**Kick-off: carousel autosampler with combustion analyzer**

Water laboratories measure organic carbon in long series and want the instrument to run overnight. We will build a carousel autosampler, the combustion analyzer that it feeds, and a monitor beside them. Volume is 250 systems a year.

**Samples**
- 100 places: 90 open samples and 10 standards under slit septa, which take up to 20 N to open.
- Existing vials: 22 x 97 mm, round bottom, caps 24 mm across with a 12 mm opening. A full load weighs 4 kg and is lifted out by hand.
- Each sample is acidified, stripped with gas for about 4 minutes, then measured for about 6. All 90 must finish within 12 hours.
- Draw to within 5 mm of the vial's lowest point, with 50 µm silt kept in suspension.

**Analyzer**
- Burns at up to 950 °C in our quartz tube, 20 x 270 mm. Carrier gas runs at 0.3 bar.
- No injection seal may need renewal more often than the catalyst.
- 230 V through an IEC C14 inlet, at most 1,000 W. USB type B to the laboratory's computer.

**Bench and handling**
- Sampler within 500 x 700 x 480 mm and 18 kg; it runs from our 24 V, 4 A adapter.
- Analyzer within 400 x 600 x 500 mm. Both together under 50 kg.
- People will lift the sampler by its front cover: 70 N upward there must do no harm.

**Safety**
- Needles that come down on a finger, cap or glass may push with 55 N at most.
- Half a litre spilled over the vials must stay out of the drive and electronics.
- Hot and mains parts are reached only with a tool; IEC 61010-1 applies.

**Cost**
- 9,000 euros per system for parts and assembly, without monitor and computer. Tooling for the whole product: 30,000 euros.

Processes and suppliers are open.

## Design

**What the night run demands**

1. **Two needles work at once.** Stripping and measuring in turn take 10 minutes a sample, or 15 hours for 90. So one needle strips the next vial while the other draws from the present one. Measuring plus about half a minute of moves gives 90 x 6.5 = 585 minutes. Four ring starts without overlap add 16: 10.0 hours.

2. **The rings suit the needle pair.** The needles serve two places 30 mm apart. Rings of 34, 28, 21, 7 and 10 places put neighbouring vials 29.7 to 31.0 mm apart. The ring of seven is open, so it has an empty hole at each end for the idle needle.

3. **The head slides along a radius.** A swinging arm needs only a pivot, but it turns the needle pair. A 220 mm arm pivoted 260 mm behind the carousel's axis turns the pair by about 60° against the rings between the inner and outer ring. A straight rail keeps it square. Travel is 221 mm, from the inner ring to two rinse bottles behind the rack.

**Hitting a 12 mm opening**

4. **Carousel drive.** Needle and stirrer share a vial, and their edges stay within 5.1 mm of its axis, which leaves 0.9 mm. A motor on the axis makes full steps of 1.8°, or 5.1 mm at the outer ring. A 15-to-90-tooth belt drive cuts that to 0.85 mm, and microsteps divide it further.
   - Need: about 0.09 kg m² brought to 60°/s in 0.2 s takes 0.5 N m.
   - Supply: 0.9 N m x 6 = 5.4 N m before losses; we rate it at 2.
   - Bearings: two 6004, centres 37 mm apart. A hand pressing 50 N on the rim loads each with 50 x 188 / 37 = 254 N, far below their rating of several kN.

5. **Radial drive.** The 1.4 kg head needs 1.4 N to accelerate at 1 m/s², plus rail and cable drag. A 0.4 N m motor on a pulley of 40 mm a turn gives 63 N; we rate it at 30. Two blocks on a 294 mm rail carry the head. The beam is 10 mm aluminium plate. Even two septa of 20 N each at once, 73 and 39 mm to its side, would twist it by about 0.8 mrad, which moves the tips less than 0.2 mm at cap height.

6. **Rack.** Two 4 mm PVC discs hold the vials: 22.5 mm holes above, 16 mm seats for the round bottoms below. A cone on the hub guides the rack's bore, and three unevenly spaced pins let the rack drop in one way only.

**Needles that give way**

7. **Lift.** A Tr8 x 4 screw drives a slide on two 8 mm rods over 123 mm. A 0.4 N m motor gives 2π x 0.4 / 0.004 = 628 N ideally and about 250 N with friction. A standard's septum takes 20 N at the tips, or up to 30 N at the nut. The surplus is the danger: it could buckle a needle or crush a finger.

8. **Magnetic release.** Limiting motor current is cheaper, but screw friction varies too much to set a safe push. Instead the nut sits on a steel plate under the slide. It lifts the slide rigidly, but draws it down through four 13 N magnets. With the needles 36 mm ahead of the screw and bush friction of 0.1, 52 N at the magnets leaves 35 to 40 N at the tips, plus about 2 N of weight.
   - Limit: without any friction, 52 + 2 = 54 N reach the tips. Magnets of 15 N would pass 62 N. On the bench a spring balance pulls each nut plate off its slide; more than 52 N rejects the slide.
   - Septa: over the standards, two at once would take 40 N, and these magnets may let go at 37 N. So the sampling needle and the stirrer reach 7 mm lower. The stirrer's tip is then 8 mm ahead of the sparging needle's. Its point takes 4 mm and the septum 2.8 mm, so the first septum is open 1.2 mm before the second is touched.
   - Stop: two 7 mm sleeves on the rods stop the slide higher by as much, which keeps the longer tools off the glass.

9. **Stirring and washing.** Magnetic stirring needs a bar in every vial. A 6 mm rod with a milled blade, turning at 2,000 rpm, travels with the needles instead. All three tools pass wash collars in the head's foot. The pump feeds 25 ml/min and sucks 250, so air flows in rather than water out.

**An injection without a septum**

10. **Rotary port.** A pierced septum wears with every shot. A PTFE rotor turns a nozzle from a waste hole to the combustion tube. It rides on three polished steel seats under a 105 N spring: 35 N on 77 mm² each, or 4.5 bar against 0.3 bar of gas. Friction at 0.1 to 0.15 on about 18 mm takes 0.19 to 0.29 N m; the motor holds 0.55.

11. **Syringe.** A 2.5 ml glass syringe uses the lift's tube, blocks, rods and screw motor again, which saves design and stock. It also acidifies each sample through the sampling needle; the dose is to be tested.

**Keeping heat, water and mains apart**

12. **Analyzer.** Wet parts sit behind a hand-opened door on a steel bulkhead. The furnace stands behind it, and a partition shields the electrics. The top cover needs a hex key. The 800 W furnace and the 150 W supply with its losses take about 970 W.

13. **Sampler.** The spill tray holds about 0.67 litre below its central collar, and the platter's skirt laps over that. The board stands upright in the tower, its lower edge 155 mm above the bench.

14. **Front lift.** The hood's nose is screwed to the beam through a glued-in ABS block, so 70 N reaches metal only if its 25 x 20 mm glue joint holds.

**Making 250 a year**

- Large covers: vacuum-formed ABS, 3 mm, with 3° draft; only the tower cover is bent from flat ABS sheet. Injection moulds for six large shapes would far exceed the tooling budget. Forming asks for rounded edges and glued-in fixing blocks.
- Lid: formed 2 mm acrylic. Tray: formed PVC.
- Chassis and panels: laser-cut, bent steel with pressed-in nuts, so no dies.
- Hub, platter and port base: turned, then drilled or milled off-centre. Port seats: turned and polished.
- Carriage, slide and needle block: milled aluminium. Foot: milled PVC, which bears acid.
- Needles: 316 capillary tube, bent and ground.
- Bought: motors, belts, rail, bearings, furnace, detector, cooler, valves, pumps, glassware, display and monitor. One board design serves both units.

**Cables and hoses**

- Eight lines to the head are laced four wide and two deep, and roll in one loop under a bracket.
- The furnace's mains and earth leads have their own gland. Earth leads join the metal panels and chassis sheets.
- The port's three tubes hang in loops, so it can lift out connected.

**Assembly and service**

1. Base plate, spindle, hub, belt and motor; tension the belt.
2. Tower frame with board, socket panel, base shell, tray, platter, liner.
3. Rack, vials and lid.
4. Lift unit on the bench, then foot and needles; hang it on the beam and fit the beam.
5. Cables, tower cover, hood.
6. Analyzer from its floor: furnace, port, bulkhead, partition, deck, rear, sides with door, top cover.

With the hood off, a needle comes out after one clamp screw and its union's nut. For a new catalyst, the port unplugs and lifts through the deck's window.

**Check against the brief**

- 100 places for the given vials, 90 plus 10: met.
- 90 samples in 12 hours: met by calculation, 10.0 hours.
- Draw within 5 mm: met, 2.8 mm above the lowest point.
- 50 µm silt: to be tested; we estimate lift-off from 1,550 rpm.
- Sampler size: met, 448 x 607 x 423 mm of 500 x 700 x 480.
- Analyzer size: met, about 327 x 511 x 454 mm of 400 x 600 x 500, with screw heads and rear fitting.
- Mass: estimated at 14 kg for the sampler and 44 kg together; to be weighed.
- 4 kg load and 70 N front lift: to be tested.
- Needle push of 55 N: to be tested; 37 to 42 N calculated, and 54 N if the bushes ran without any friction.
- Septa of 20 N: to be tested; they open one after the other, and 37 N at the tips leaves 17 N for the drag of the tools that are already through. Weaker magnets leave less, so a lowest pull-off force must still be set.
- Half-litre spill: the tray holds 0.67 litre on a level bench; splashes are to be tested. Half a litre stands 1.5 mm below the rim, which a tilt of about half a degree uses up, so the rim must be raised.
- 950 °C, tightness at 0.3 bar and seal life: to be tested.
- IEC 61010-1: missed, because fingers reach the moving needles, and the syringe's drive behind the hand-opened door; the rest is to be tested.
- 1,000 W: about 970 W at the nominal 230 V, but missed at 10% more: 800 x 1.21 + 170 = 1,138 W. The furnace may be rated at 680 W at most, and must still reach 950 °C.
- 24 V, 4 A adapter: not shown; three motors at 1.2 A, pump, stirrer and board add up to 4.0 A, so the drivers' real input must be worked out. C14 and USB B: met, both in the rear panel.
- Tool-only access to heat and mains: intended by layout, but not shown. The bulkhead's grommets have 15 mm bores, wider than the standard's 12 mm test finger, and need closing inserts; then to be tested with that finger.
- Cost and tooling: not costed; quotes against 9,000 and 30,000 euros are needed. Formed covers, die-free sheet metal, the shared lift unit and the shared board serve them.

**Trade-offs and open points**

- The force limit prevents crushing, not a needle prick, and the lid has no interlock. A lid switch must cut the sampler's drives whenever the lid is off. The lid's opening is 84 mm wide and the head 45 mm, so a finger fits in beside the head and reaches the needles. At the rinse bottles a fingertip gets under them too, through the 11 mm between caps and head; an interlocked guard must bar both ways.
- There is no crash sensor, motor encoder or emergency stop; each unit's switch cuts its drives. Behind the analyzer's hand-opened door the syringe's screw can push with about 250 N, so a door switch must stop its motor.
- Screw friction and motor detent alone hold the needle slide. Its 2 to 3 N of weight put at most 2 mN m on the screw; the motor's detent torque has to be confirmed above that.
- The door, forced past its stop by more than about 34 N, yields at a hinge notch, which must be reinforced.
- The condensate pump takes a thirtieth of the carrier gas, so it runs between measurements.
- The sparging needle ends 9.8 mm above the vial's lowest point. Whether its bubbles also strip the 2 ml below in 4 minutes is to be tested.

The model below has no guard, lid switch or door switch. All three hold up its release, because fingers depend on them. Still to be worked out are:

- a guard that covers the lid's opening and the rinse bottles over the head's whole travel, and still lets lid and rack come out;
- a place for the lid switch that a spill can't reach;
- a 24 V feed for the drives alone on the shared board, which the switches break while the controller runs on.

design.py (build123d, millimetres) builds the pieces and their assembly, and ends with product, the parts list, where each made piece names the folder of its shop programs. Its other words: bodies: what moves as one, the first standing still; joins: how the copies of a body hold; joints: a tree, each at 0 in the pose drawn; stops: copies that meet at the end of a range; couples: gears, screws, belts and cables; cables: drawn only; order: each copy with the way it comes from, and how far; show: about six seconds of the product at work; beside: lies by the product; yearly: how many are made in a year; spec: the ratings, loads, sizes and flows of such a product; drives: what moves each axis; tools: tool points with their payload; unit: two parts of one bought reducer or screw. Part 1 of 5:

FILE: design.py
"""Carousel autosampler for 100 vials, with the combustion analyzer that it feeds and the monitor beside them."""
import functools
import math

from build123d import *


# ================================================================ sizes
X, Y, Z = Vector(1, 0, 0), Vector(0, 1, 0), Vector(0, 0, 1)


def tan(degrees):
    return math.tan(math.radians(degrees))


def polar(r, degrees, z=0):
    return (r * math.cos(math.radians(degrees)), r * math.sin(math.radians(degrees)), z)


def ring(r, count, z, first=0):
    return [polar(r, first + 360 * k / count, z) for k in range(count)]


def grid(xs, ys, zs):
    return [(x, y, z) for x in xs for y in ys for z in zs]


def both(half, middle=0):
    return (middle - half, middle + half)


def facing(at, way, x_dir=None):
    """A place whose z axis points that way."""
    return Location(Plane(origin=at, z_dir=way, x_dir=x_dir))


# Metric coarse threads: pitch, clearance hole and countersink (ISO 10642)
PITCH = {2: 0.4, 3: 0.5, 4: 0.7, 5: 0.8, 6: 1, 8: 1.25}
CLEAR = {3: 3.4, 4: 4.5, 5: 5.5, 6: 6.6}
SINK = {2: 4.7, 3: 6.72, 4: 8.96, 5: 11.2, 6: 13.44}
CLINCH = {3: (4.2, 6.3, 1.5), 4: (5.4, 7.9, 2), 5: (6.4, 8.7, 2)}  # clinch nuts: hole, outside and height
PRESS, ROD_PRESS, RING_PRESS = 0.02, 0.03, 0.01  # the seat of a dowel, a guide rod or a bearing is so much under its size

# ---- Sampler's covers; the origin lies on the rack's axis at the bench, y points to the tower
WALL, DRAFT, SKIRT = 3, 3, 12
BASE_R, BASE_Z, RIM_Z, DECK_Z, LEDGE_Z = 224, 3, 43, 120, 36
BASE_LEFT, BASE_RIGHT, BASE_BACK, RAMP_Y = -83, 167, 383, (42, 102)
WELL_R, LEDGE_R, KEY_SIZE, KEY_NOTCH = 203, 165, (26, 5, RIM_Z - LEDGE_Z), 10
DECK_OPENING, SIDE_NOTCH = ((56, 140), (212, 370)), ((226, 340), 88)
LID_R, LID_Z, LID_WALL, LIP_Z, LIP_W, LID_SLOT = 200, 161, 2, 180, 104, ((-42, 42), (16, 186))
TRAY_R, TRAY_WALL, COLLAR_R, COLLAR_Z = 196, 2, 39, 44
TOWER_LEFT, TOWER_RIGHT, TOWER_BACK, TOWER_Z, PILLAR_W, PILLAR_Y = -72, 156, 371, (126, 340), 24, (292, 192)
TOWER_BEND, PEG_HOLE = 5, 6.4
PEG_IN = WALL + TOWER_BEND + 0.05
PEGS = [(TOWER_LEFT + PEG_IN, TOWER_BACK - PEG_IN, DECK_Z), (TOWER_LEFT + PEG_IN, PILLAR_Y[0] + PEG_IN, DECK_Z), (TOWER_RIGHT - PEG_IN, PILLAR_Y[1] + PEG_IN, DECK_Z)]
LINER_X, LINER_Y, LINER_Z, LINER_T, LINER_NOTCH = (-47, 48.5), (329.5, 207.5), (DECK_Z, 326), 1, (-28, 271)  # the head meets its rear buffer before the back of this recess
HOOD_Z, HOOD_FRONT, HOOD_NOSE, HOOD_CROWN = 326, 14, 74, [(14, 385), (200, 415), (375, 423)]
HOOD_LEFT, HOOD_RIGHT, HOOD_BACK = TOWER_LEFT - WALL - 1, TOWER_RIGHT + WALL + 1, TOWER_BACK + WALL + 1
HOOD_PLAN = [(HOOD_LEFT, HOOD_FRONT), (HOOD_NOSE, HOOD_FRONT), (HOOD_RIGHT, PILLAR_Y[1] - 6), (HOOD_RIGHT, HOOD_BACK), (HOOD_LEFT, HOOD_BACK)]
BAR_L, BAR_W, BAR_PITCH, BAR_DEPTH, HOOD_BARS, DOOR_BARS = 78, 18, 22, 1, (58, 262), (19, 280)
BLOCK_SIZE, BLOCK_HOLE, POST_HOLE, POST_LEAD = (22, 20, 15), 14, 9, 0.8  # blocks glued inside hood and top cover
COVER_X, COVER_Z, HOOD_SCREW_Z = (82, 122), (150, 300), 333  # screws at the rear

# ---- Base plate and carousel drive
PLATE_Z, PLATE_R, PLATE_X, PLATE_BACK = (6, 11), 210, (-74, 159), 372
FLOOR = PLATE_Z[1]
FEET = [(-135, -130), (135, -130), (-58, 356), (146, 358)]
POST_R, SPINDLE_PCD, HUB_PCD = 178, 29, 60
RACK_PINS = [polar(HUB_PCD / 2, a)[:2] for a in (100, 202, 322)]  # unevenly spaced: the rack rides level on them until it drops in, one way only
RACK_PIN_Z, RACK_PIN_HOLE = 39.5, 6.15
MAIN_BEARING, BEARING_Z, HUB_Z, SPIGOT_D = (20, 42, 12), (20, 57), (20, 31, 48, 75), 50  # 6004
SPIGOT_LAND, SPIGOT_NECK, SPIGOT_TIP = 60, 47, 39  # only 3 mm of the spigot fit the rack's boss, too short to wedge; above that it is relieved and ends in a cone
HUB_LIP = BEARING_Z[1] + MAIN_BEARING[2]
SPINDLE_TOP, SLEEVE_L = HUB_LIP - 0.5, BEARING_Z[1] - BEARING_Z[0] - MAIN_BEARING[2]
WHEEL_TEETH, PINION_TEETH, BELT_PITCH, BELT_LENGTH, BELT_Z = 90, 15, 5, 900, (20.5, 29.5)  # HTD 5M
WHEEL_D, PINION_D = (n * BELT_PITCH / math.pi - 1.14 for n in (WHEEL_TEETH, PINION_TEETH))
WHEEL_Z, TEETH_Z, WEB_Z, FLAG_R = (19, 31), 19.5, 26, 52
HUB_RELIEF = 0.3  # the wheel seats on the hub's flange alone; its floor stands clear of the hub's nose and the lower bearing
WHEEL_FLOOR = HUB_Z[0] - HUB_RELIEF
GROOVE_D, GROOVE_DEPTH, GROOVE_FLARE, TOOTH_TIP = 3.2, 2.2, 6, 0.45  # HTD 5M groove: round root, flared flanks and the tips' radius
SPAN = BELT_LENGTH - BELT_PITCH * (WHEEL_TEETH + PINION_TEETH) / 2
MOTOR_Y = (SPAN + math.sqrt(SPAN**2 - 2 * (WHEEL_D - PINION_D) ** 2)) / 4
MOTOR_Z, NEMA23, NEMA17, STEEL = 39, 47.14, 31, 3
BRACKET_FEET = grid(both(49), both(18, MOTOR_Y), [FLOOR])
FORK_PITCH, FORK_EAR = 20, 2

# ---- Rack: each ring's radius, first angle, step and count
RINGS = [(162, 46, 360 / 34, 34), (133, -136, 360 / 28, 28), (104, -129, 360 / 21, 21), (76, -98, 23, 7), (48, -118, 36, 10)]
RACK_PLACES = [polar(r, first + k * step)[:2] for r, first, step, count in RINGS for k in range(count)]
# The fourth ring is open: one empty place at each of its ends takes the idle needle
RACK_HOLES = RACK_PLACES + [polar(r, first + k * step)[:2] for r, first, step, count in RINGS[3:4] for k in (-1, count)]
SAMPLES = len(RACK_PLACES) - RINGS[-1][3]
DISC_R, DISC_T, DISC_Z, VIAL_HOLE, SEAT_HOLE, KNOB_HOLE = 188, 4, (52, 104), 22.5, 16, 42.2
DISC_HOLE, DISC_LEAD, DISC_DOWELS, DISC_DOWEL_HOLE, INDEX_ANGLE = SPIGOT_D + 0.4, 2, ring(HUB_PCD / 2, 2, 0, 60), 4.05, 120
SPACER_L = DISC_Z[1] - DISC_Z[0] - DISC_T
SPACERS = [polar(147, a + half)[:2] for half in (0, 180) for a in (10.5, 62.5, 126.5)]
VIAL_D, VIAL_L, NECK_D, CAP_D, CAP_H = 22, 97, 18, 24, 15
VIAL_Z = DISC_Z[0] + DISC_T - VIAL_D / 2 + math.sqrt(VIAL_D**2 - SEAT_HOLE**2) / 2
NEEDLE_X, RINSE_Y, RINSE_Z, WELL_HOLE = 15, 266, 52, 26.2

# ---- Tower frame and beam
WEB_X, FRAME_Y, FRAME_TOP, FRAME_RIGHT = 59, (214, 368), 346, 136
FRAME_FEET = grid([76], (240, 342), [FLOOR]) + grid([116], (229, 353), [FLOOR])
BEAM_X, RAIL_Y, RAIL_Z, RAIL_PITCH = (49, WEB_X), (54.5, 348.5), 345, 25  # 12 mm profile rail
TOE_Y, TOE_Z, TOE_HOLE = (20, 40), (332, 342), 5.5  # the beam ends in a toe, to which the hood's nose is screwed from below
BEAM_OUTLINE = [(TOE_Y[0], TOE_Z[0]), (214, TOE_Z[0]), (226, 296), (367, 296), (367, 396), (322, 396), (300, 383), (52, 383), (TOE_Y[1], 362), (TOE_Y[1], TOE_Z[1]), (TOE_Y[0], TOE_Z[1])]
NOSE_SIZE, NOSE_HOLE, INSERT, NOSE_WASHER = (19, 25, 20), 11, (5, 8), 0.8  # the block that is glued into the hood's nose, and its insert M4
NOSE = Pos(sum(BEAM_X) / 2, HOOD_FRONT + WALL + (TOE_Z[1] - HOOD_Z) * tan(DRAFT), TOE_Z[1]) * Rot(0, 0, 90)
NOSE_SCREW = (NOSE.position.X, NOSE.position.Y + NOSE_HOLE, TOE_Z[0])
BEAM_SCREWS, BEAM_DOWELS = grid([WEB_X], (238, 318), (304, 332)), grid([WEB_X], (258, 298), [318])
RAIL_HOLES = [sum(RAIL_Y) / 2 + RAIL_PITCH * (k - 5.5) for k in range(12)]
BUFFER_Y, RADIAL_FORK = (50, 353), (341, 314)
PULLEY_Y, PULLEY_Z, PULLEY_D, BELT_X, BELT_T = (61, 346), 374, 12.2, 40, 0.8  # 20 teeth, 2 mm pitch, belt of 610
LOOP_Y, LOOP_Z, LOOP_SCREWS, WEB_HOLES = (200, 298), 394.5, grid([WEB_X], (244, 276), [366]), [(300, 70, 30), (348, 284, 9)]
LANE_X, LANE_PITCH, ROW_PITCH = -50, 4.4, 4.5  # the head's eight lines roll as a laced band, four wide and two deep
ROOF_X, ROOF_Y, SADDLE_Y, SADDLE_Z = (-67.5, -42), (90, 225), (14, 36), 179.7
LINER_POSTS = grid([WEB_X], (311, 232), [213])
BOARD_SIZE, BOARD_HOLES, BOARD_POST = (120, 100, 1.6), grid(both(55), both(45), [0]), 10
SAMPLER_BOARD_AT = facing((WEB_X + STEEL, 285, 215), X, Z)
PLUGS = {"power": (-53, 22), "motor 1": (-20, 43), "motor 2": (6, 43), "motor 3": (32, 43), "out 1": (-36, -43), "out 2": (-24, -43), "valves": (-9, -43),
         "in 1": (6, -43), "in 2": (18, -43), "in 3": (30, -43), "in 4": (42, -43), "in 5": (53, -24), "link": (53, -6), "detector": (53, 8), "display": (53, 27),
         "thermocouple": (-53, -30), "host": (-24, -16)}
PANEL_X, PANEL_Y, PANEL_TOP, PANEL_FEET = 157, (220, 346), 96, grid([145], (228, 338), [FLOOR])
TUBE_HOLES, TUBE_HOLE = [(276, 80), (276, 24)], 9
PUMP_AT, SIDE_UNIONS, JACK_AT, SWITCH_AT, LINK_AT = (254, 52), [(292, 28), (292, 50)], (292, 74), (322, 72), (322, 36)

# ---- Lift unit, from the foot of its screw; the head and the syringe drive are one each
HEAD_Y, HEAD_Z = 88, 163
HEAD = Pos(0, HEAD_Y, HEAD_Z)
TUBE_W, TUBE_WALL, LIFT_TOP = 45, 3, 183
TUBE_SEAT, TUBE_SEAT_R, PLUG_PLAY, PLUG_LEAD = 40, 3, 0.06, 0.2  # the tube is 38.3 to 39.7 inside as extruded; both ends are milled to a seat for their block
SIDE, PLUG = TUBE_W / 2, (TUBE_SEAT - PLUG_PLAY) / 2
PAD_Y, PAD_TOP, DOWEL_NOTCH = -22, 50, (9, 8)  # the foot bears on a face that is milled with the lower seat
FOOT_DOWELS, DOWEL_DEPTH = (both(6), [5]), (6, 4.5)  # two dowels locate the foot on the bottom block; their holes' depths in block and foot
END_H, ROD_X, ROD_D, ROD_Z = (10, 12), 12.5, 8, (2, 179)
SLIDE_Z, SLIDE_HALF, ARM_HALF, ARM_Y, ARM_Z = (145, 170), 18.5, 6.5, -30, 164
NUT_Z, NUT_SCREW_Y, NUT_FLANGE, NUT_WAY, BUSH = 151, 11, 3.5, 12.4, (10, 10)
# Overload release of the head: its nut sits on a steel plate under the slide. The plate lifts the slide rigidly, and draws it down by four magnets that hold 13 N each at most.
# When a finger, a cap or glass stops the needles, the magnets let go at 52 N (37 to 42 N at the needles, with the slide's weight); the plate runs on, and picks the slide up on its way back
NUT_PLATE_T, MAGNET, MAGNET_GAP, MAGNETS = 4, (8, 4), 0.1, grid(both(ROD_X), both(ROD_X), [SLIDE_Z[0]])
NUT_PLATE_Z = SLIDE_Z[0] - NUT_PLATE_T
LOW_SCREWS, TOP_SCREWS, FOOT_SCREWS = (both(7.5), [4.5]), (both(8.5), [176]), (both(14.5), (29, 43))
LIFT_FORK_Z, EYE_SCREWS, BRACKET_SCREW, CLIP_AT = 165.5, ([-2], both(12.7, 70)), (3, 124), (4, 102)
SIDE_WASHER = 0.5  # ISO 7092 M3, under the screws of vial sensor and cable bracket; it keeps their tips out of the slide's way
NEEDLE_Y, NEEDLE_Z = -36, (23.5, 185)
NEEDLE_LEAD = 7  # sampling needle and stirrer reach so much lower, so that two septa open one after the other; sleeves stop the slide higher by as much
SAMPLE_X, STIR_X = -NEEDLE_X - 3.8, -NEEDLE_X + 1.6  # sampling needle and stirrer share a vial, and stay within 5.1 of its axis on every ring; the cap's opening is 12
STIR_D, STIR_TIP, STIR_POINT, PADDLE = 6, 22.5 - NEEDLE_LEAD, 4, (1.6, 26, 3)  # the blade sweeps 0.3 of the vial's bore; its thickness, length and root radius
STIR_NECK, STIR_SHAFT = 4, 3  # the rod's and the motor's end in the coupling
NEEDLE_D, NEEDLE_BORE, NEEDLE_BEVEL = 1.59, 0.79, 45  # 1/16 inch tube
CRANK_Z, CRANK, CRANK_ANGLE, CRANK_R, NEEDLE_GROOVE = 160, 9, 45, 5, (1.65, 1.55)  # each needle is cranked, and the crank takes its thrust
CRANK_RUN = CRANK_R * tan(CRANK_ANGLE / 2)
CRANK_CORNERS = [(0, CRANK_Z + CRANK_RUN), (-CRANK, CRANK_Z + CRANK_RUN + CRANK / tan(CRANK_ANGLE))]
NEEDLES = [Pos(SAMPLE_X, NEEDLE_Y, 0), Pos(NEEDLE_X, NEEDLE_Y, 0) * Rot(0, 0, 180)]
TOOLS, TOOL_LEAD, GUIDE_PLAY = [(SAMPLE_X, 2), (STIR_X, STIR_D + 0.5), (NEEDLE_X, 2)], 0.7, 0.3  # each tool's place, and its hole in the foot; the guide's is a little wider
FOOT_H, FOOT_FRONT, GUIDE_TOP, FOOT_PORTS, GUIDE_SCREWS = 15, -54, 27, grid((-18, -12), [-48], [15]), grid((-1, 9), [-48], [18])
LUG_T, LUG_BORE, PILOT, NIPPLE = 5, (6.2, 1.8), (13, 1.5), (2, 12, 7)  # a nipple's diameter, length, and how far it stands out
WASH_D, STIR_WASH_D, WASH_FLOOR, WASH_Z = 5, STIR_D + 2, 4.5, (4.5, 10)  # both wash collars are drained below their floors and fed higher up
WAY_D, WAY_END, GALLERY_Y, WAY_THREAD = 2.5, NEEDLE_Y - 1.9, -43.7, 3.3
WASH_WAYS = [(x, FOOT_FRONT, z) for port, z in zip(FOOT_PORTS, WASH_Z) for x in (port[0], NEEDLE_X)]
BLOCK_HALF, BLOCK_Y, BLOCK_Z, STIR_MOTOR_Z, THRUST_Z, UNION_Z = 31, (-44, -28), (158, 176), 181, 179, 177
BLOCK_FACE = NEEDLE_Y + NEEDLE_D / 2 - NEEDLE_GROOVE[1]
NEEDLE_SCREW, ROD_WAY = (-8, 162.5), STIR_D / 2 + 0.5
CARRIAGE_X, GUIDE_Y, FLAG_Y, CLAMP_SCREWS = (SIDE, 36), (-8, 28), 40, (30, (4, 16))
CLAMP_Z = PULLEY_Z - PULLEY_D / 2 - BELT_T - HEAD_Z
GUIDE_BLOCK_SCREWS = [(CARRIAGE_X[0], y + dy, RAIL_Z - HEAD_Z + dz) for y in GUIDE_Y for dy in both(7.5) for dz in both(10)]
HEAD_DOWEL = (SIDE, 0, 151)
LIFT_STROKE, SYRINGE_STROKE = 130 - NEEDLE_LEAD, 60

# ---- Analyzer, from the front left corner of its cabinet
ANALYZER = Pos(218, -331, 0) * Rot(0, 0, -12)
WIDTH, DEPTH, CASE_Z, SHEET, CHASSIS = 323, 452, (15, 387), 1.5, 2
HINGE_SHEET = 2  # the right panel carries the door and stops its swing
INSIDE_Z = (CASE_Z[0] + CHASSIS, CASE_Z[1] - CHASSIS)
LIP, RETURN = 16, (12, 30)
SIDE_SCREWS, REAR_SCREWS = ((80, 380), (23.5, 378.5)), ((50, 273), (23.5, 378.5))
LEFT_VENTS, RIGHT_VENTS, VENT_L, VENT_W, VENT_TOP, VENT_PITCH, VENT_ROWS = (349, 391), (*both(21, 189), *both(21, 294)), 32, 3, 351, 8.3, 12
WINDOW, UNION_X, UNIONS = ((48, 113), (29, 90)), 18, grid([18], (65, 90), (44, 61, 78))
CASE_FEET = grid(both(143.5, WIDTH / 2), both(207, DEPTH / 2), [CASE_Z[0]])
DOOR = ANALYZER * Rot(90, 0, 0)  # the door's own axes: x across, y up, z out of the front
DOOR_Z, DOOR_GAP, DOOR_EDGE, DOOR_BOW = (15, 385), 3, 20, 42
LATCH_AT, LATCH_D, DISH_R, DISH_FLOOR, DISH_SLOPE = (38, 200), 42, 30, 14, 48
HINGE_AT, HINGE_Z, HINGE_L = (WIDTH - 5, -8), (89, 309), 86
LEAF_SCREWS, DOOR_SCREWS = (-17, both(32)), (-25, both(11))
TOP_Z, TOP_BAND, TOP_BEVEL, TOP_CROWN = 390, 411, 34, [(-42, 420), (200, 436), (452, 443)]
HUMP_W, HUMP_Z, HUMP_END = 102, 454, 425  # the display's housing rises out of the top cover, and runs out toward the rear
# The top cover slides forward onto two posts, and two screws hold it at the rear
TOP_POSTS, ANGLE_SIZE, ANGLE_HOLES = grid(both(WIDTH / 2 - WALL - BLOCK_HOLE, WIDTH / 2), [60], [CASE_Z[1]]), (15, 22, 17), (-15, 10.2)
ANGLES = [(x, y - 13, z) for x, y, z in TOP_POSTS] + grid((90, 233), [DEPTH - WALL - (CASE_Z[1] + ANGLE_HOLES[1] - TOP_Z) * tan(DRAFT)], [CASE_Z[1]])
ANGLE_FEET, ANGLE_WAY = [(x, y + ANGLE_HOLES[0], z) for x, y, z in ANGLES], Vector(0, 1, tan(DRAFT)).normalized()
ANGLE_EYES = [(x, y, z + ANGLE_HOLES[1]) for x, y, z in ANGLES]
TOP_SCREWS_AT = [tuple(Vector(p) + ANGLE_WAY * WALL) for p in ANGLE_EYES[2:]]
TONGUE, TONGUE_RAMP = (33, 12, 9), 15  # reach, the ramp's width and the flat's; the ramp's angle
SCOOP_X, SCOOP_Y, SCOOP_Z, DISPLAY_TILT = (56, 164), (215, 312), 410, 30
DISPLAY = facing((sum(SCOOP_X) / 2, SCOOP_Y[1], SCOOP_Z), (0, -1, tan(DISPLAY_TILT)), X)
BEZEL, TAPE, KNOB_AT = (98, 44, 3), 1, (32, 23)

# ---- Inside the analyzer
BULKHEAD_Y, PARTITION_X, REAR_Y = 120, 192, DEPTH - SHEET
WALL_SCREWS = [(x, BULKHEAD_Y + 11) for x in (40, 283)] + [(PARTITION_X - 11, y) for y in (170, 420)]
UNION_FEET = grid([UNION_X + 12], (45, 107), [INSIDE_Z[0]])
SYRINGE_X, SYRINGE_Z, PLUNGER_Y, VALVE_Z = 135, 263, -42, 286
SYRINGE = facing((SYRINGE_X, BULKHEAD_Y - SIDE, SYRINGE_Z), -Z, Y)
CLIPS = [(200, 180), (200, 250), (245, 215), (245, 280), (290, 260), (32, 170), (32, 232)]
BULKHEAD_GROMMETS, PARTITION_GROMMETS = [(40, 345), (165, 320), (174, 42), (300, 185)], [(175, 345), (182, 60)]
MAINS_GLAND = (205, 36)  # the furnace's mains and earth leads have this way to themselves
DOSING_PUMPS, DOSING_EARS, DOSING_BARBS, COOLER_AT = [(222, 112), (222, 52)], both(20), (both(6), 19, 10), (275, 110)  # for acid and for condensate; the barbs' spread, reach and height
WASTE_WAY = (101, 76)  # the port's drain passes the bulkhead here
FURNACE = Pos(95, 250, 0)
FURNACE_W, FURNACE_POSTS, HEATER, FURNACE_Z, SHELF_Z = 150, grid(both(65), both(65), [0]), (130, 200), 67, 296
REACTOR_D, REACTOR_Z, HEATER_NECK, ELEMENT = 20, (37, 307), 36, (22, 32, 40, 160)
REACTOR_WAY, GLAND, GLAND_Z, SHELF_POST = 20.6, (24, 3.15), 40, 25  # O-rings 20 x 2.5 seal round the tube, which is free to grow
LEAD_BUSH, BUSH_HOLE, COUPLE_AT, COUPLE_HOLE, FURNACE_EARTH = (50, 0), 16, (0, -50), 8, (68, -25)
SHELF_PINS, SHELF_LEAD = [(68, 42), (-68, -42)], 3
PORT_R, PORT_BASE_Z, ROTOR_Z, DRIVER_Z, BRIDGE_Z, PORT_FLAG_R = 16, (301, 315), (315.6, 327), (341, 353), (361, 365), 25
PORT_BASE_D, PIVOT_L, POCKET, WASHER_T = 73, 20, (12.4, 6), 1.6  # shoulder screw ISO 7379 6 x 20
SPRING_Z = ROTOR_Z[1] - POCKET[1] + WASHER_T
SPRING_WIRE, SPRING_D, SPRING_L, SPRING_PRELOAD = 1.8, 10, PORT_BASE_Z[1] + PIVOT_L - SPRING_Z, 2.2  # 48 N/mm: 105 N, which is 35 N and 4.5 bar on each seat's face
# The rotor rides on three polished seats: over the reactor, over the waste hole, and a blind one that puts their centre under the spring.
# Each floats on an O-ring 9 x 1.5, which is squeezed by a fifth and which the rotor never touches
PORT_SEATS, PORT_SEAT_D, SEAT_POCKET, SEAT_GLAND, JET_HOLE = [(0, PORT_R), (PORT_R, 0), (-PORT_R, -PORT_R)], 12, (12.1, 3), (8, 1.2), 5
SEAT_FLOOR = PORT_BASE_Z[1] - SEAT_POCKET[1]
NOZZLE, NOZZLE_FLANGE = (0.4, 0.8, 2.6), (4.8, 0.5)  # bore, outside and length: a jet of 3 m/s at half the syringe's speed
NOZZLE_ROOM, NOZZLE_MOUTH = (2, 2), 2.6  # the chamfered mouth is narrower than a seat's face, so no gas passes while it crosses
SIDE_PORTS = [((0, PORT_BASE_D / 2, REACTOR_Z[1] + 0.8), Y), ((PORT_BASE_D / 2, 0, PORT_BASE_Z[0] + 6), X)]  # carrier gas and waste
SIDE_HOLES = [(1, 3), (2, 11)]  # diameter and length behind each port's floor; the tubes of 1.6 and 3.2 butt on that floor
PORT_DEPTH = 8
PORT = FURNACE * Pos(0, -PORT_R, 0)
PORT_POSTS, PORT_SCREWS, DRIVE_PINS = grid(both(38), both(38), [0]), [polar(27, a)[:2] for a in (45, 165, 285)], both(9)
FANS, INLET_AT, REAR_LINK, HOST_AT, GAS_AT = [(95, 320), (255, 320)], (255, 60), (255, 200), (255, 245), (60, 120)
# Flush studs for the earth leads: place on the far face, and the way in
EARTH_STUDS = {"Floor": ((300, 410, CASE_Z[0]), Z), "Rear panel": ((300, DEPTH, 160), -Y), "Right panel": ((WIDTH, DEPTH - 18, 213), -X), "Left panel": ((0, DEPTH - 18, 213), X),
               "Partition": ((PARTITION_X - CHASSIS, 205, 140), X), "Bulkhead": ((270, BULKHEAD_Y, 300), Y), "Deck": ((270, 160, CASE_Z[1]), -Z),
               "Furnace plate": (tuple((FURNACE * Pos(*FURNACE_EARTH, FURNACE_Z + CHASSIS)).position), -Z)}
FAN_PITCH, VENT_AT, DECK_PLUGS, DECK_PLUG, HOST_SCREWS = 71.5, (298, 386), grid([215], (300, 345), [CASE_Z[1]]), (11, 22), both(14.5)
# Units that are screwed on by two ears: place, and half the distance of the ears
SUPPLY = (facing((PARTITION_X, 349, 80), X, Y), 86)
RELAY = (facing((PARTITION_X, 230, 85), X, Z), 35)
DETECTOR = (facing((PARTITION_X, 320, 185), X, Y), 112)
FLOW_CONTROLLER = (facing((PARTITION_X, 395, 300), X, Z), 45)
GAS_VALVES = (facing((250, BULKHEAD_Y, 345), -Y, X), 30)
VALVE_X, VALVE_PORT = {"sparging": -12, "carrier": 12}, (15, 8)  # each valve has its inlet on top and its outlet below
COOLER = (facing((COOLER_AT[0], BULKHEAD_Y, COOLER_AT[1]), -Y, Z), 40)
VALVE = (facing((SYRINGE_X + PLUNGER_Y, BULKHEAD_Y, VALVE_Z), -Y, X), 22)
REGULATOR = (facing((60, REAR_Y, 180), -Y, X), 12)
THROTTLE = (facing((130, BULKHEAD_Y, 350), -Y, X), 24)
TEE = (facing((75, BULKHEAD_Y, 45), -Y, X), 16)
ANALYZER_BOARD_AT = facing((PARTITION_X, 275, 300), X, Y)

MONITOR = Pos(938, -413, 0) * Rot(0, 0, -14.5)
SCREEN = MONITOR * facing((-5, -8, 153), (0, -1, tan(8)), X)
MONITOR_SIZE = (284, 256)


# ================================================================ features
CUT = Mode.SUBTRACT


def block(xs, ys, zs, mode=Mode.ADD, r=0, axis=Axis.Z):
    """A box between three pairs of limits; r rounds its edges along the axis."""
    box = Solid.make_box(*[abs(v[1] - v[0]) for v in (xs, ys, zs)], Plane([min(v) for v in (xs, ys, zs)]))
    add(box.fillet(r, box.edges().filter_by(axis)) if r else box, mode=mode)


def bosses(points, way, d, length, mode=Mode.ADD):
    add([Solid.make_cylinder(d / 2, length, Plane(origin=p, z_dir=way)) for p in points], mode=mode)


def holes(points, way, d, depth, sink=0, bore=None):
    """Holes that start at the points and run that way. sink: a countersink's diameter; bore: a counterbore's diameter and depth."""
    bosses(points, way, d, depth, CUT)
    if sink:
        add([Solid.make_cone(sink / 2 + 0.5, d / 2, (sink - d) / 2 + 0.5, Plane(origin=Vector(p) - way * 0.5, z_dir=way)) for p in points], mode=CUT)
    if bore:
        bosses(points, way, *bore, CUT)


def tapped(points, way, d, depth):
    """Blind threads, with the core hole running on under the tap."""
    holes(points, way, round(d - PITCH[d], 1), depth + 2 * PITCH[d])
    holes(points, way, d, depth)


def ports(points, way):
    """Flat-bottomed M6 ports for a flangeless tube nut."""
    holes(points, way, 5, PORT_DEPTH)
    holes(points, way, 6, PORT_DEPTH - 1.6)


def reamed(points, way, d, depth):
    """Blind dowel holes, with the drilled hole running on under the reamer."""
    holes(points, way, round(d - 0.2, 1), depth + 0.6)
    holes(points, way, d, depth)


def slots(points, plane, length, width, depth, angle=0):
    with BuildSketch(plane) as sketch:
        with Locations(*points):
            SlotOverall(length, width, rotation=angle)
    extrude(sketch.sketch, depth, mode=CUT)


def outline(points, plane=Plane.XY, r=0, inset=0):
    """A polygon on a plane, moved in by inset, with its corners rounded."""
    turn = sum(a[0] * b[1] - a[1] * b[0] for a, b in zip(points, points[1:] + points[:1]))
    with BuildSketch(plane) as sketch:
        Polygon(*(points if turn > 0 else points[::-1]), align=None)
        if inset:
            offset(amount=-inset, kind=Kind.INTERSECTION)
        if r:
            fillet(sketch.vertices(), r)
    return sketch.sketch


def rectangle(xs, ys):
    return [(xs[0], ys[0]), (xs[1], ys[0]), (xs[1], ys[1]), (xs[0], ys[1])]


def spin(profile, mode=Mode.ADD):
    """Revolves a list of (radius, z) about the z axis."""
    revolve(outline(profile, Plane.XZ), Axis.Z, mode=mode)


def tube_profile(bore, outside, z0, z1, edge=0):
    """The section of a plain ring, with its outer edges chamfered."""
    a, b = bore / 2, outside / 2
    return [(a, z0), (b - edge, z0), (b, z0 + edge), (b, z1 - edge), (b - edge, z1), (a, z1)] if edge else rectangle((a, b), (z0, z1))


def folded(path, t, axis, span, r=None):
    """Sheet of thickness t, bent with inside radius r along a centre line that lies across the axis, and running over span along it."""
    plane = {"x": Plane.YZ.offset(span[0]), "y": Plane.XZ.offset(-span[1]), "z": Plane.XY.offset(span[0])}[axis]
    ways = [(Vector(b) - Vector(a)).normalized() for a, b in zip(path, path[1:])]
    normals = [Z.cross(w) for w in ways]
    mitres = [normals[0], *[(a + b) / (1 + a.dot(b)) for a, b in zip(normals, normals[1:])], normals[-1]]
    sides = {s: [Vector(p) + m * (s * t / 2) for p, m in zip(path, mitres)] for s in (-1, 1)}
    with BuildSketch(plane) as sketch:
        Polygon(*sides[-1], *sides[1][::-1], align=None)
        for k in range(1, len(path) - 1):
            inner = 1 if ways[k - 1].cross(ways[k]).Z > 0 else -1
            for s in (-inner, inner):
                fillet(sketch.vertices().sort_by_distance(sides[s][k])[0], (r or t) + t * (s != inner))
    extrude(sketch.sketch, span[1] - span[0], dir=plane.z_dir)


def hexagon(flats, z0, z1, mode=Mode.ADD):
    extrude(outline([p[:2] for p in ring(flats / math.sqrt(3), 6, 0)], Plane.XY.offset(z0)), z1 - z0, mode=mode)


def creases(shape, above):
    """The sharp outside edges of a shape that reach above a height."""
    sides = {}
    for face in shape.faces():
        for edge in face.edges():
            sides.setdefault(edge, []).append(face)
    solid, found = shape.solid(), []
    for edge, faces in sides.items():
        middle = edge @ 0.5
        if len(faces) == 2 and middle.Z > above:
            a, b = (face.normal_at(middle) for face in faces)
            if a.get_angle(b) > 5 and not solid.is_inside(middle + (a - b).normalized() * 0.3):
                found.append(edge)
    return found


def crown(points, inset, plane, floor=0):
    """The face under an arc through three points, lowered by inset and run on past both ends."""
    left, right = points[0][0] - 20, points[2][0] + 20
    tops = [(u, crown_height(points, u, inset)) for u in (left, points[1][0], right)]
    with BuildSketch(plane) as sketch:
        with BuildLine():
            ThreePointArc(*tops)
            Polyline(tops[2], (right, floor), (left, floor), tops[0])
        make_face()
    return sketch.sketch


def crown_height(points, u, inset=0):
    arc = Edge.make_three_point_arc(*points)
    return arc.arc_center.Y + math.sqrt((arc.radius - inset) ** 2 - (u - arc.arc_center.X) ** 2)


def bars(corner):
    """The outlines of the four bars that are sunk into hood and door."""
    l, w = BAR_L, BAR_W
    shapes = [[(0, 0), (l - w, 0), (l, w), (0, w)], [(0, 0), (l, 0), (l - w, w), (0, w)], [(w, 0), (l, 0), (l, w), (0, w)], [(0, 0), (l, 0), (l, w), (w, w)]]
    return [[(corner[0] + u, corner[1] + v + k * BAR_PITCH) for u, v in shape] for k, shape in enumerate(shapes)]


def sink_bars(corner, under, z):
    with BuildPart() as dents:
        for bar in bars(corner):
            extrude(outline(bar, Plane.XY.offset(z), 1.6), 50)
        extrude(under, 400, both=True, mode=CUT)
    add(dents.part, mode=CUT)


def spot(place, x=0, y=0, z=0):
    """A point given in a place's own axes."""
    return tuple((place * Pos(x, y, z)).position)


def at_height(points, z):
    return [(p[0], p[1], z) for p in points]


def ears(unit):
    return [spot(unit[0], x) for x in both(unit[1])]


# ================================================================ formed covers
# Each form is the solid inside a cover's outer face; with inset it is the room under the wall, which is also the forming tool.
DOOR_CROWN = [(0, DOOR_EDGE), (WIDTH / 2, DOOR_BOW), (WIDTH, DOOR_EDGE)]


@functools.cache
def base_form(inset=0):
    low, grow = BASE_Z - SKIRT, SKIRT * tan(DRAFT) - inset
    with BuildPart() as form:
        with BuildSketch(Plane.XY.offset(low)) as plan:
            with Locations(Rot(0, 0, 90)):
                Circle(BASE_R + grow)
            Polygon(*rectangle((BASE_LEFT - grow, BASE_RIGHT + grow), (0, BASE_BACK + grow)), align=None)
            fillet(plan.vertices().filter_by(lambda v: v.Y > BASE_BACK - 10), 17 - inset)
            fillet(plan.vertices().filter_by(lambda v: 0 < v.Y < BASE_R), 6 + inset)
        extrude(amount=DECK_Z + 5 - low, taper=DRAFT)
        # The rim rises to the deck at the rear.
        with BuildSketch(Plane.YZ) as side:
            Polygon((-300, -60), (450, -60), (450, DECK_Z), (RAMP_Y[1], DECK_Z), (RAMP_Y[0], RIM_Z), (-300, RIM_Z), align=None)
            fillet(side.vertices().filter_by(lambda v: 0 < v.X < 200), 24)
            if inset:
                offset(amount=-inset)
        extrude(amount=300, both=True, mode=Mode.INTERSECT)
        # Well for the rack
        add(Solid.make_cone(WELL_R + inset, WELL_R + inset + 100 * tan(2), 100, Plane((0, 0, LEDGE_Z - inset), x_dir=-Y)), mode=CUT)
        fillet(creases(form.part, LEDGE_Z + 2), 5 - inset)
    return form.part


@functools.cache
def hood_form(inset=0):
    with BuildPart() as form:
        extrude(outline(HOOD_PLAN, Plane.XY.offset(HOOD_Z - SKIRT), inset=inset - SKIRT * tan(DRAFT)), 130, taper=DRAFT)
        extrude(crown(HOOD_CROWN, inset, Plane.YZ), 200, both=True, mode=Mode.INTERSECT)
        fillet(creases(form.part, HOOD_Z), 7 - inset)
    return form.part


@functools.cache
def lid_form(inset=0):
    low, top, lip = LEDGE_Z - SKIRT, LID_Z - inset, LIP_W / 2
    with BuildPart() as form:
        spin([(0, low), (LID_R - inset + SKIRT * tan(1), low), (LID_R - inset - (top - LEDGE_Z) * tan(1), top), (0, top)])
        fillet(creases(form.part, top - 1), 8 - inset)
        # Raised lip in front of the needles' opening
        with BuildPart() as raised:
            extrude(outline([(-4, LID_Z - 10), (56, LID_Z - 10), (18, LIP_Z), (3, LIP_Z)], Plane.YZ, inset=inset), LIP_W, both=True)
            extrude(outline([(-lip - 4, LID_Z - 12), (lip + 4, LID_Z - 12), (lip - 2, LIP_Z + 5), (2 - lip, LIP_Z + 5)], Plane.XZ, inset=inset), 60, both=True, mode=Mode.INTERSECT)
            fillet(creases(raised.part, LID_Z - 4), 4 - inset)
    return form.part


@functools.cache
def tray_form(inset=0):
    """The tray is formed upside down, so this is the room that it holds."""
    top, floor = COLLAR_Z + SKIRT, LEDGE_Z + inset
    with BuildPart() as form:
        with BuildSketch(Plane.XZ) as section:
            Polygon((COLLAR_R + inset, floor), (TRAY_R - 1 - inset, floor), (TRAY_R + 1 - inset, top), (0, top), (0, COLLAR_Z + 2 + inset), (COLLAR_R - 1 + inset, COLLAR_Z + 2 + inset), align=None)
            fillet(section.vertices().group_by(Axis.Y)[0], 3 - inset)
        revolve(axis=Axis.Z)
    return form.part


@functools.cache
def door_form(inset=0):
    with BuildPart() as form:
        extrude(outline(rectangle((0, WIDTH), DOOR_Z), Plane.XY.offset(DOOR_GAP - SKIRT), inset=inset - SKIRT * tan(DRAFT)), 60, taper=DRAFT)
        extrude(crown(DOOR_CROWN, inset, Plane.XZ, -20), 400, both=True, mode=Mode.INTERSECT)
        # Dish of the latch, open to the left
        with BuildPart(mode=CUT) as dish:
            with BuildSketch(Plane.XY.offset(DISH_FLOOR - inset)):
                with Locations((LATCH_AT[0] - 50, LATCH_AT[1])):
                    SlotCenterToCenter(100, 2 * (DISH_R + inset * tan((90 - DISH_SLOPE) / 2)))
            extrude(amount=35, taper=-DISH_SLOPE)
            fillet(dish.edges().group_by(Axis.Z)[0], 3 + inset)
        fillet(creases(form.part, 0), 4.5 - inset)
    return form.part


def top_plan(z, grow):
    with BuildSketch(Plane.XY.offset(z)) as plan:
        with BuildLine():
            ThreePointArc(*[(x, -y) for x, y in DOOR_CROWN])
            Polyline((WIDTH, -DOOR_EDGE), (WIDTH, DEPTH), (0, DEPTH), (0, -DOOR_EDGE))
        make_face()
        offset(amount=grow, kind=Kind.INTERSECTION)
    return plan.sketch


@functools.cache
def top_form(inset=0):
    grow, run, side = SKIRT * tan(DRAFT) - inset, 60 * tan(TOP_BEVEL), (TOP_BAND - TOP_Z) * tan(DRAFT)
    rise = 2 * (crown_height(TOP_CROWN, SCOOP_Y[0]) - SCOOP_Z)
    with BuildPart() as form:
        extrude(top_plan(TOP_Z - SKIRT, grow), 90, taper=DRAFT)
        extrude(crown(TOP_CROWN, inset, Plane.YZ), 400, both=True, mode=Mode.INTERSECT)
        # A bevel runs all round
        extrude(top_plan(TOP_BAND - 60, run - side - inset / math.cos(math.radians(TOP_BEVEL))), 120, taper=TOP_BEVEL, mode=Mode.INTERSECT)
        fillet(creases(form.part, TOP_Z), 4.5 - inset)
        # Scoop in front of the display
        with BuildPart(mode=CUT) as scoop:
            extrude(outline([(2 * SCOOP_Y[0] - SCOOP_Y[1], SCOOP_Z + rise), (SCOOP_Y[1], SCOOP_Z), (SCOOP_Y[1] + rise * tan(DISPLAY_TILT), SCOOP_Z + rise)], Plane.YZ, inset=-inset), 400, both=True)
            extrude(outline([(SCOOP_X[0] + 2, SCOOP_Z - 10), (SCOOP_X[1] - 2, SCOOP_Z - 10), (SCOOP_X[1] + 9, SCOOP_Z + 65), (SCOOP_X[0] - 9, SCOOP_Z + 65)], Plane.XZ, inset=-inset), 400, both=True, mode=Mode.INTERSECT)
            fillet(scoop.edges().filter_by(lambda e: (e @ 0.5).Z < SCOOP_Z + rise * 0.8), 4 + inset)
        fillet(creases(form.part, TOP_Z), 6 - inset)
        # Housing behind the display
        with BuildPart() as hump:
            low, (left, right) = SCOOP_Z + 12, both(HUMP_W / 2, sum(SCOOP_X) / 2)
            face = [(SCOOP_Y[1] + (z - SCOOP_Z) * tan(DISPLAY_TILT), z) for z in (low, HUMP_Z)]
            extrude(outline([*face, (HUMP_END, crown_height(TOP_CROWN, HUMP_END) - 1), (HUMP_END, low)], Plane.YZ, inset=inset), 400, both=True)
            extrude(outline([(left - 3, low), (right + 3, low), (right, HUMP_Z + 1), (left, HUMP_Z + 1)], Plane.XZ, inset=inset), 500, both=True, mode=Mode.INTERSECT)
            fillet([edge for edge in creases(hump.part, low + 5) if (edge @ 0.5).Y < HUMP_END - 5], 5.5 - inset)
    return form.part


def shell(form, wall, keep):
    """A cover of one wall, trimmed to the heights in keep."""
    add(form(0))
    add(form(wall), mode=CUT)
    block((-500, 500), (-500, 500), keep, Mode.INTERSECT)


# ================================================================ clinch nuts
def tray_nuts(top):
    z, left, right = [SIDE_SCREWS[1][top]], SHEET + CHASSIS, WIDTH - HINGE_SHEET - CHASSIS
    return [(4, grid([left], SIDE_SCREWS[0], z), X), (4, grid([right], SIDE_SCREWS[0], z), -X), (4, grid(REAR_SCREWS[0], [REAR_Y - CHASSIS], z), -Y)]


def wall_nuts(places):
    return [(4, at_height(places, INSIDE_Z[0] + CHASSIS), Z), (4, at_height(places, INSIDE_Z[1] - CHASSIS), -Z)]


def behind(points, way):
    return [tuple(Vector(p) + way * CHASSIS) for p in points]


SYRINGE_SCREWS = [[spot(SYRINGE, SIDE, y, z) for _, y, z in grid([0], *rows)] for rows in (TOP_SCREWS, LOW_SCREWS)]
# For each sheet: the nuts' thread, their places on its far face, and the way in which they stand out
CLINCHED = {
    "Motor bracket": [(4, grid(both(NEMA23 / 2), both(NEMA23 / 2), [MOTOR_Z - STEEL]), -Z), (4, [(x, y - MOTOR_Y, z + STEEL) for x, y, z in BRACKET_FEET], Z)],
    "Tower frame": [(4, [(x + STEEL, y, z) for x, y, z in LINER_POSTS], X), (4, grid(COVER_X, [FRAME_Y[1] - STEEL], COVER_Z), -Y)],
    "Socket panel": [(3, grid([PANEL_X - CHASSIS], [PUMP_AT[0]], both(25, PUMP_AT[1])), -X)],
    "Floor": [*tray_nuts(False), (5, behind(CASE_FEET, Z), Z), (4, behind(UNION_FEET, -Z), -Z)],
    "Deck": [*tray_nuts(True), (4, behind(ANGLE_FEET, -Z), -Z)],
    "Bulkhead": [*wall_nuts(WALL_SCREWS[:2]), (3, [(x, BULKHEAD_Y + CHASSIS, z + ear) for x, z in DOSING_PUMPS for ear in DOSING_EARS], Y),
                 (4, behind(SYRINGE_SCREWS[0] + [(x, BULKHEAD_Y, z) for x, z in CLIPS] + ears(GAS_VALVES) + ears(COOLER) + ears(VALVE) + ears(THROTTLE) + ears(TEE), Y), Y)],
    "Partition": [*wall_nuts(WALL_SCREWS[2:]), (4, behind(ears(SUPPLY) + ears(RELAY) + ears(DETECTOR) + ears(FLOW_CONTROLLER), -X), -X),
                  (3, behind([spot(ANALYZER_BOARD_AT, x, y) for x, y, _ in BOARD_HOLES], -X), -X)],
}


def clinch_holes(sheet, thickness):
    for d, points, way in CLINCHED[sheet]:
        holes(points, -way, CLINCH[d][0], thickness)


# ================================================================ sampler: covers
HOOD_SCREWS = grid(COVER_X, [HOOD_BACK - (HOOD_SCREW_Z - HOOD_Z) * tan(DRAFT)], [HOOD_SCREW_Z])


def make_base_shell():
    with BuildPart() as part:
        shell(base_form, WALL, (BASE_Z, DECK_Z + 1))
        holes([(0, 0, LEDGE_Z)], -Z, 2 * LEDGE_R, WALL)
        holes(ring(POST_R, 6, LEDGE_Z), -Z, 5, WALL)
        block(*DECK_OPENING, (DECK_Z - 6, DECK_Z), CUT, 4)
        holes(grid(both(NEEDLE_X), [RINSE_Y], [DECK_Z]), -Z, WELL_HOLE, WALL)
        holes(PEGS, -Z, PEG_HOLE, WALL)
        block((BASE_RIGHT - 12, BASE_RIGHT + 1), SIDE_NOTCH[0], (0, SIDE_NOTCH[1]), CUT)
    return part.part


def make_spill_tray():
    with BuildPart() as part:
        shell(tray_form, TRAY_WALL, (LEDGE_Z - 1, COLLAR_Z))
        holes(ring(POST_R, 6, LEDGE_Z), Z, CLEAR[4], TRAY_WALL)
    return part.part


def make_lid():
    with BuildPart() as part:
        shell(lid_form, LID_WALL, (LEDGE_Z, LIP_Z + 1))
        block(*LID_SLOT, (LID_Z - 8, LIP_Z + 1), CUT, 4)
        block(both(KEY_SIZE[0] / 2 + 0.5), (-LID_R - 1, 6 - LID_R), (LEDGE_Z, LEDGE_Z + KEY_NOTCH), CUT)
    return part.part


def make_lid_key():
    """Keeps the lid's opening under the head."""
    with BuildPart() as part:
        block(both(KEY_SIZE[0] / 2), both(KEY_SIZE[1] / 2), (0, KEY_SIZE[2]), r=1.5, axis=Axis.Y)
    return part.part


def make_hood():
    with BuildPart() as part:
        shell(hood_form, WALL, (HOOD_Z, 500))
        sink_bars(HOOD_BARS, crown(HOOD_CROWN, BAR_DEPTH, Plane.YZ), 400)
        holes(HOOD_SCREWS, -Y, CLEAR[3], 5, SINK[3])
    return part.part


@functools.cache
def make_cover_block():
    """Its slanted end is glued to a cover's wall."""
    length, width, height = BLOCK_SIZE
    with BuildPart() as part:
        extrude(outline([(0, 0), (length, 0), (length, height), (height * tan(DRAFT), height)], Plane.XZ), width / 2, both=True)
        for side in (-1, 1):
            holes([(BLOCK_HOLE, side * width / 2, height / 2)], Y * -side, POST_HOLE, width, POST_HOLE + 2 * POST_LEAD)
    return part.part


def make_nose_block():
    """Its slanted end is glued into the hood's nose; the screw from the beam's toe draws the insert deeper in."""
    length, width, height = NOSE_SIZE
    with BuildPart() as part:
        extrude(outline([(0, 0), (length, 0), (length, height), (height * tan(DRAFT), height)], Plane.XZ), width / 2, both=True)
        holes([(NOSE_HOLE, 0, height)], -Z, CLEAR[4], height, bore=INSERT)
    return part.part


def make_tower_cover():
    left, right, back = TOWER_LEFT + WALL / 2, TOWER_RIGHT - WALL / 2, TOWER_BACK - WALL / 2
    fronts = [y + WALL / 2 for y in PILLAR_Y]
    with BuildPart() as part:
        folded([(TOWER_LEFT + PILLAR_W, fronts[0]), (left, fronts[0]), (left, back), (right, back), (right, fronts[1]), (TOWER_RIGHT - PILLAR_W, fronts[1])], WALL, "z", TOWER_Z, TOWER_BEND)
        holes(grid(COVER_X, [TOWER_BACK], COVER_Z), -Y, CLEAR[4], WALL)
        holes(grid(COVER_X, [TOWER_BACK], [HOOD_SCREW_Z]), -Y, 4, WALL)
    return part.part


def make_liner():
    (left, right), (back, front) = LINER_X, LINER_Y
    with BuildPart() as part:
        folded([(left, PILLAR_Y[0] + 2), (left, back), (right, back), (right, front), (TOWER_RIGHT - PILLAR_W + 4, PILLAR_Y[1] + 5)], LINER_T, "z", LINER_Z)
        block((LINER_NOTCH[0], right + 2), (back - 6, back + 2), (LINER_NOTCH[1], LINER_Z[1]), CUT)  # way for the head at the rinse place
        holes(LINER_POSTS, -X, CLEAR[4], 12)
    return part.part


def make_baffle():
    """Keeps the recess black behind the liner's notch."""
    with BuildPart() as part:
        block((LINER_NOTCH[0] - 6, BEAM_X[0] - 1), both(WALL / 2, TOWER_BACK - 1.5 * WALL), (LINER_NOTCH[1] - 28, LINER_Z[1] + 4), r=2, axis=Axis.Y)
    return part.part


WELL_PROFILE = [(0, RINSE_Z - 2), (12.5, RINSE_Z - 2), (13, RINSE_Z - 1.5), (13, DECK_Z), (14.5, DECK_Z), (14.5, DECK_Z + 2), (11.25, DECK_Z + 2), (11.25, RINSE_Z), (0, RINSE_Z)]
PEG_PROFILE = [(0, -6), (2.2, -6), (3, -5), (3, 0), (TOWER_BEND, 0), (TOWER_BEND, 50), (0, 50)]


@functools.cache
def make_bottle_well():
    with BuildPart() as part:
        spin(WELL_PROFILE)
    return part.part


@functools.cache
def make_tower_peg():
    """Glued into a corner of the tower cover; it stands on the deck and is located in it."""
    with BuildPart() as part:
        spin(PEG_PROFILE)
    return part.part

# ================================================================ sampler: base and carousel
def make_base_plate():
    with BuildPart() as part:
        with BuildSketch(Plane.XY.offset(PLATE_Z[0])) as plan:
            Circle(PLATE_R)
            Polygon(*rectangle(PLATE_X, (0, PLATE_BACK)), align=None)
            fillet(plan.vertices().filter_by(lambda v: v.Y > 100), 10)
        extrude(amount=FLOOR - PLATE_Z[0])
        holes([(0, 0, FLOOR)], -Z, 14.2, 5)
        holes(ring(SPINDLE_PCD / 2, 4, FLOOR, 45), -Z, CLEAR[5], 5)
        holes([(x, y, FLOOR) for x, y in FEET] + FRAME_FEET, -Z, 5, 5)
        holes(ring(POST_R, 6, FLOOR) + PANEL_FEET, -Z, 4, 5)
        # The belt is tensioned by these slots, and taken off the pinion through the window.
        slots([p[:2] for p in BRACKET_FEET], Plane.XY.offset(PLATE_Z[0]), 10, CLEAR[4], 5, 90)
        block(both(28), both(36, MOTOR_Y), PLATE_Z, CUT, 10)
        holes(grid(both(FORK_PITCH / 2, FLAG_R), [0], [FLOOR]), -Z, 3, 5)
    return part.part


SPINDLE_PROFILE = [(0, 7), (6.5, 7), (7, 7.5), (7, FLOOR), (20, FLOOR), (20, FLOOR + 6), (12, FLOOR + 6), (12, BEARING_Z[0]),
                   (10, BEARING_Z[0]), (10, SPINDLE_TOP - 0.5), (9.5, SPINDLE_TOP), (0, SPINDLE_TOP)]
CAP_PROFILE = [(CLEAR[5] / 2, 0), (13, 0), (13, 3.5), (12.5, 4), (SINK[5] / 2, 4), (CLEAR[5] / 2, 4 - (SINK[5] - CLEAR[5]) / 2)]
SEAT_R = (MAIN_BEARING[1] - RING_PRESS) / 2
HUB_PROFILE = [(SEAT_R, HUB_Z[0] + 0.5), (21.5, HUB_Z[0]), (24.45, HUB_Z[0]), (24.95, HUB_Z[0] + 0.5), (24.95, HUB_Z[1]), (35, HUB_Z[1]), (35, HUB_Z[2]),
               (24.95, HUB_Z[2]), (24.95, SPIGOT_LAND), (SPIGOT_NECK / 2, SPIGOT_LAND + 3), (SPIGOT_NECK / 2, HUB_LIP), (SPIGOT_TIP / 2, HUB_Z[3]), (18.5, HUB_Z[3]), (18.5, HUB_LIP), (SEAT_R, HUB_LIP)]
SLEEVE_PROFILE, INNER_SLEEVE_PROFILE = tube_profile(37, 41.9, 0, SLEEVE_L, 0.3), tube_profile(20.1, 24.5, 0, SLEEVE_L, 0.3)
PLATTER_PROFILE = [(SPIGOT_D / 2, HUB_Z[2]), (44, HUB_Z[2]), (44, COLLAR_Z - 3), (47, COLLAR_Z - 3), (47, HUB_Z[2]), (55, HUB_Z[2]), (55, DISC_Z[0]), (SPIGOT_D / 2, DISC_Z[0])]


def make_spindle():
    """Carries two 6004 bearings."""
    with BuildPart() as part:
        spin(SPINDLE_PROFILE)
        tapped([(0, 0, SPINDLE_TOP)], -Z, 5, 11)
        holes(ring(SPINDLE_PCD / 2, 4, FLOOR, 45), Z, 5, 6)
    return part.part


def make_spindle_cap():
    with BuildPart() as part:
        spin(CAP_PROFILE)
    return part.part


def make_hub():
    with BuildPart() as part:
        spin(HUB_PROFILE)
        holes(ring(HUB_PCD / 2, 6, HUB_Z[2]), -Z, 4, HUB_Z[2] - HUB_Z[1])
        holes(at_height(RACK_PINS, HUB_Z[2]), -Z, 6 - PRESS, HUB_Z[2] - HUB_Z[1])
    return part.part


def make_bearing_sleeve():
    with BuildPart() as part:
        spin(SLEEVE_PROFILE)
    return part.part


def make_inner_sleeve():
    """The cap clamps both inner rings through it."""
    with BuildPart() as part:
        spin(INNER_SLEEVE_PROFILE)
    return part.part


def make_platter():
    """Its skirt laps over the spill tray's collar."""
    with BuildPart() as part:
        spin(PLATTER_PROFILE)
        holes(ring(HUB_PCD / 2, 3, DISC_Z[0]), -Z, CLEAR[4], 4, SINK[4])
        holes(at_height(RACK_PINS, DISC_Z[0]), -Z, 6.2, 4)
    return part.part


@functools.cache
def wheel_teeth():
    """The outline of the HTD 5M wheel."""
    rim, root = WHEEL_D / 2, GROOVE_D / 2
    foot = Vector(rim - GROOVE_DEPTH + root, 0) + Vector(polar(root, 90 + GROOVE_FLARE))
    mouth = foot + Vector(polar(GROOVE_DEPTH, GROOVE_FLARE))
    with BuildSketch() as groove:
        with BuildLine():
            ThreePointArc(foot, (rim - GROOVE_DEPTH, 0), (foot.X, -foot.Y))
            Polyline((foot.X, -foot.Y), (mouth.X, -mouth.Y), mouth, foot)
        make_face()
    with BuildSketch() as wheel:
        Circle(rim)
        with PolarLocations(0, WHEEL_TEETH):
            add(groove.sketch, mode=CUT)
        fillet(wheel.vertices().filter_by(lambda v: math.hypot(v.X, v.Y) > rim - 0.01), TOOTH_TIP)
    return wheel.sketch


def make_carousel_wheel():
    """HTD 5M pulley; its floor keeps the lower bearing, which is pressed into the hub, from working out."""
    low, high = WHEEL_Z
    with BuildPart() as part:
        extrude(Pos(0, 0, TEETH_Z) * wheel_teeth(), high - TEETH_Z, dir=Z)
        holes([(0, 0, low)], Z, 132, WEB_Z - low)
        bosses([(0, 0, low - 1)], Z, 76, WEB_Z - low + 1)
        holes([(0, 0, high)], -Z, 38, high - low + 1, bore=(SPIGOT_D, high - WHEEL_FLOOR))
        holes(ring(HUB_PCD / 2, 3, low - 1, 60), Z, CLEAR[4], 13, SINK[4])
        holes([polar(FLAG_R, 30, high)], -Z, 3 - PRESS, 5)
    return part.part
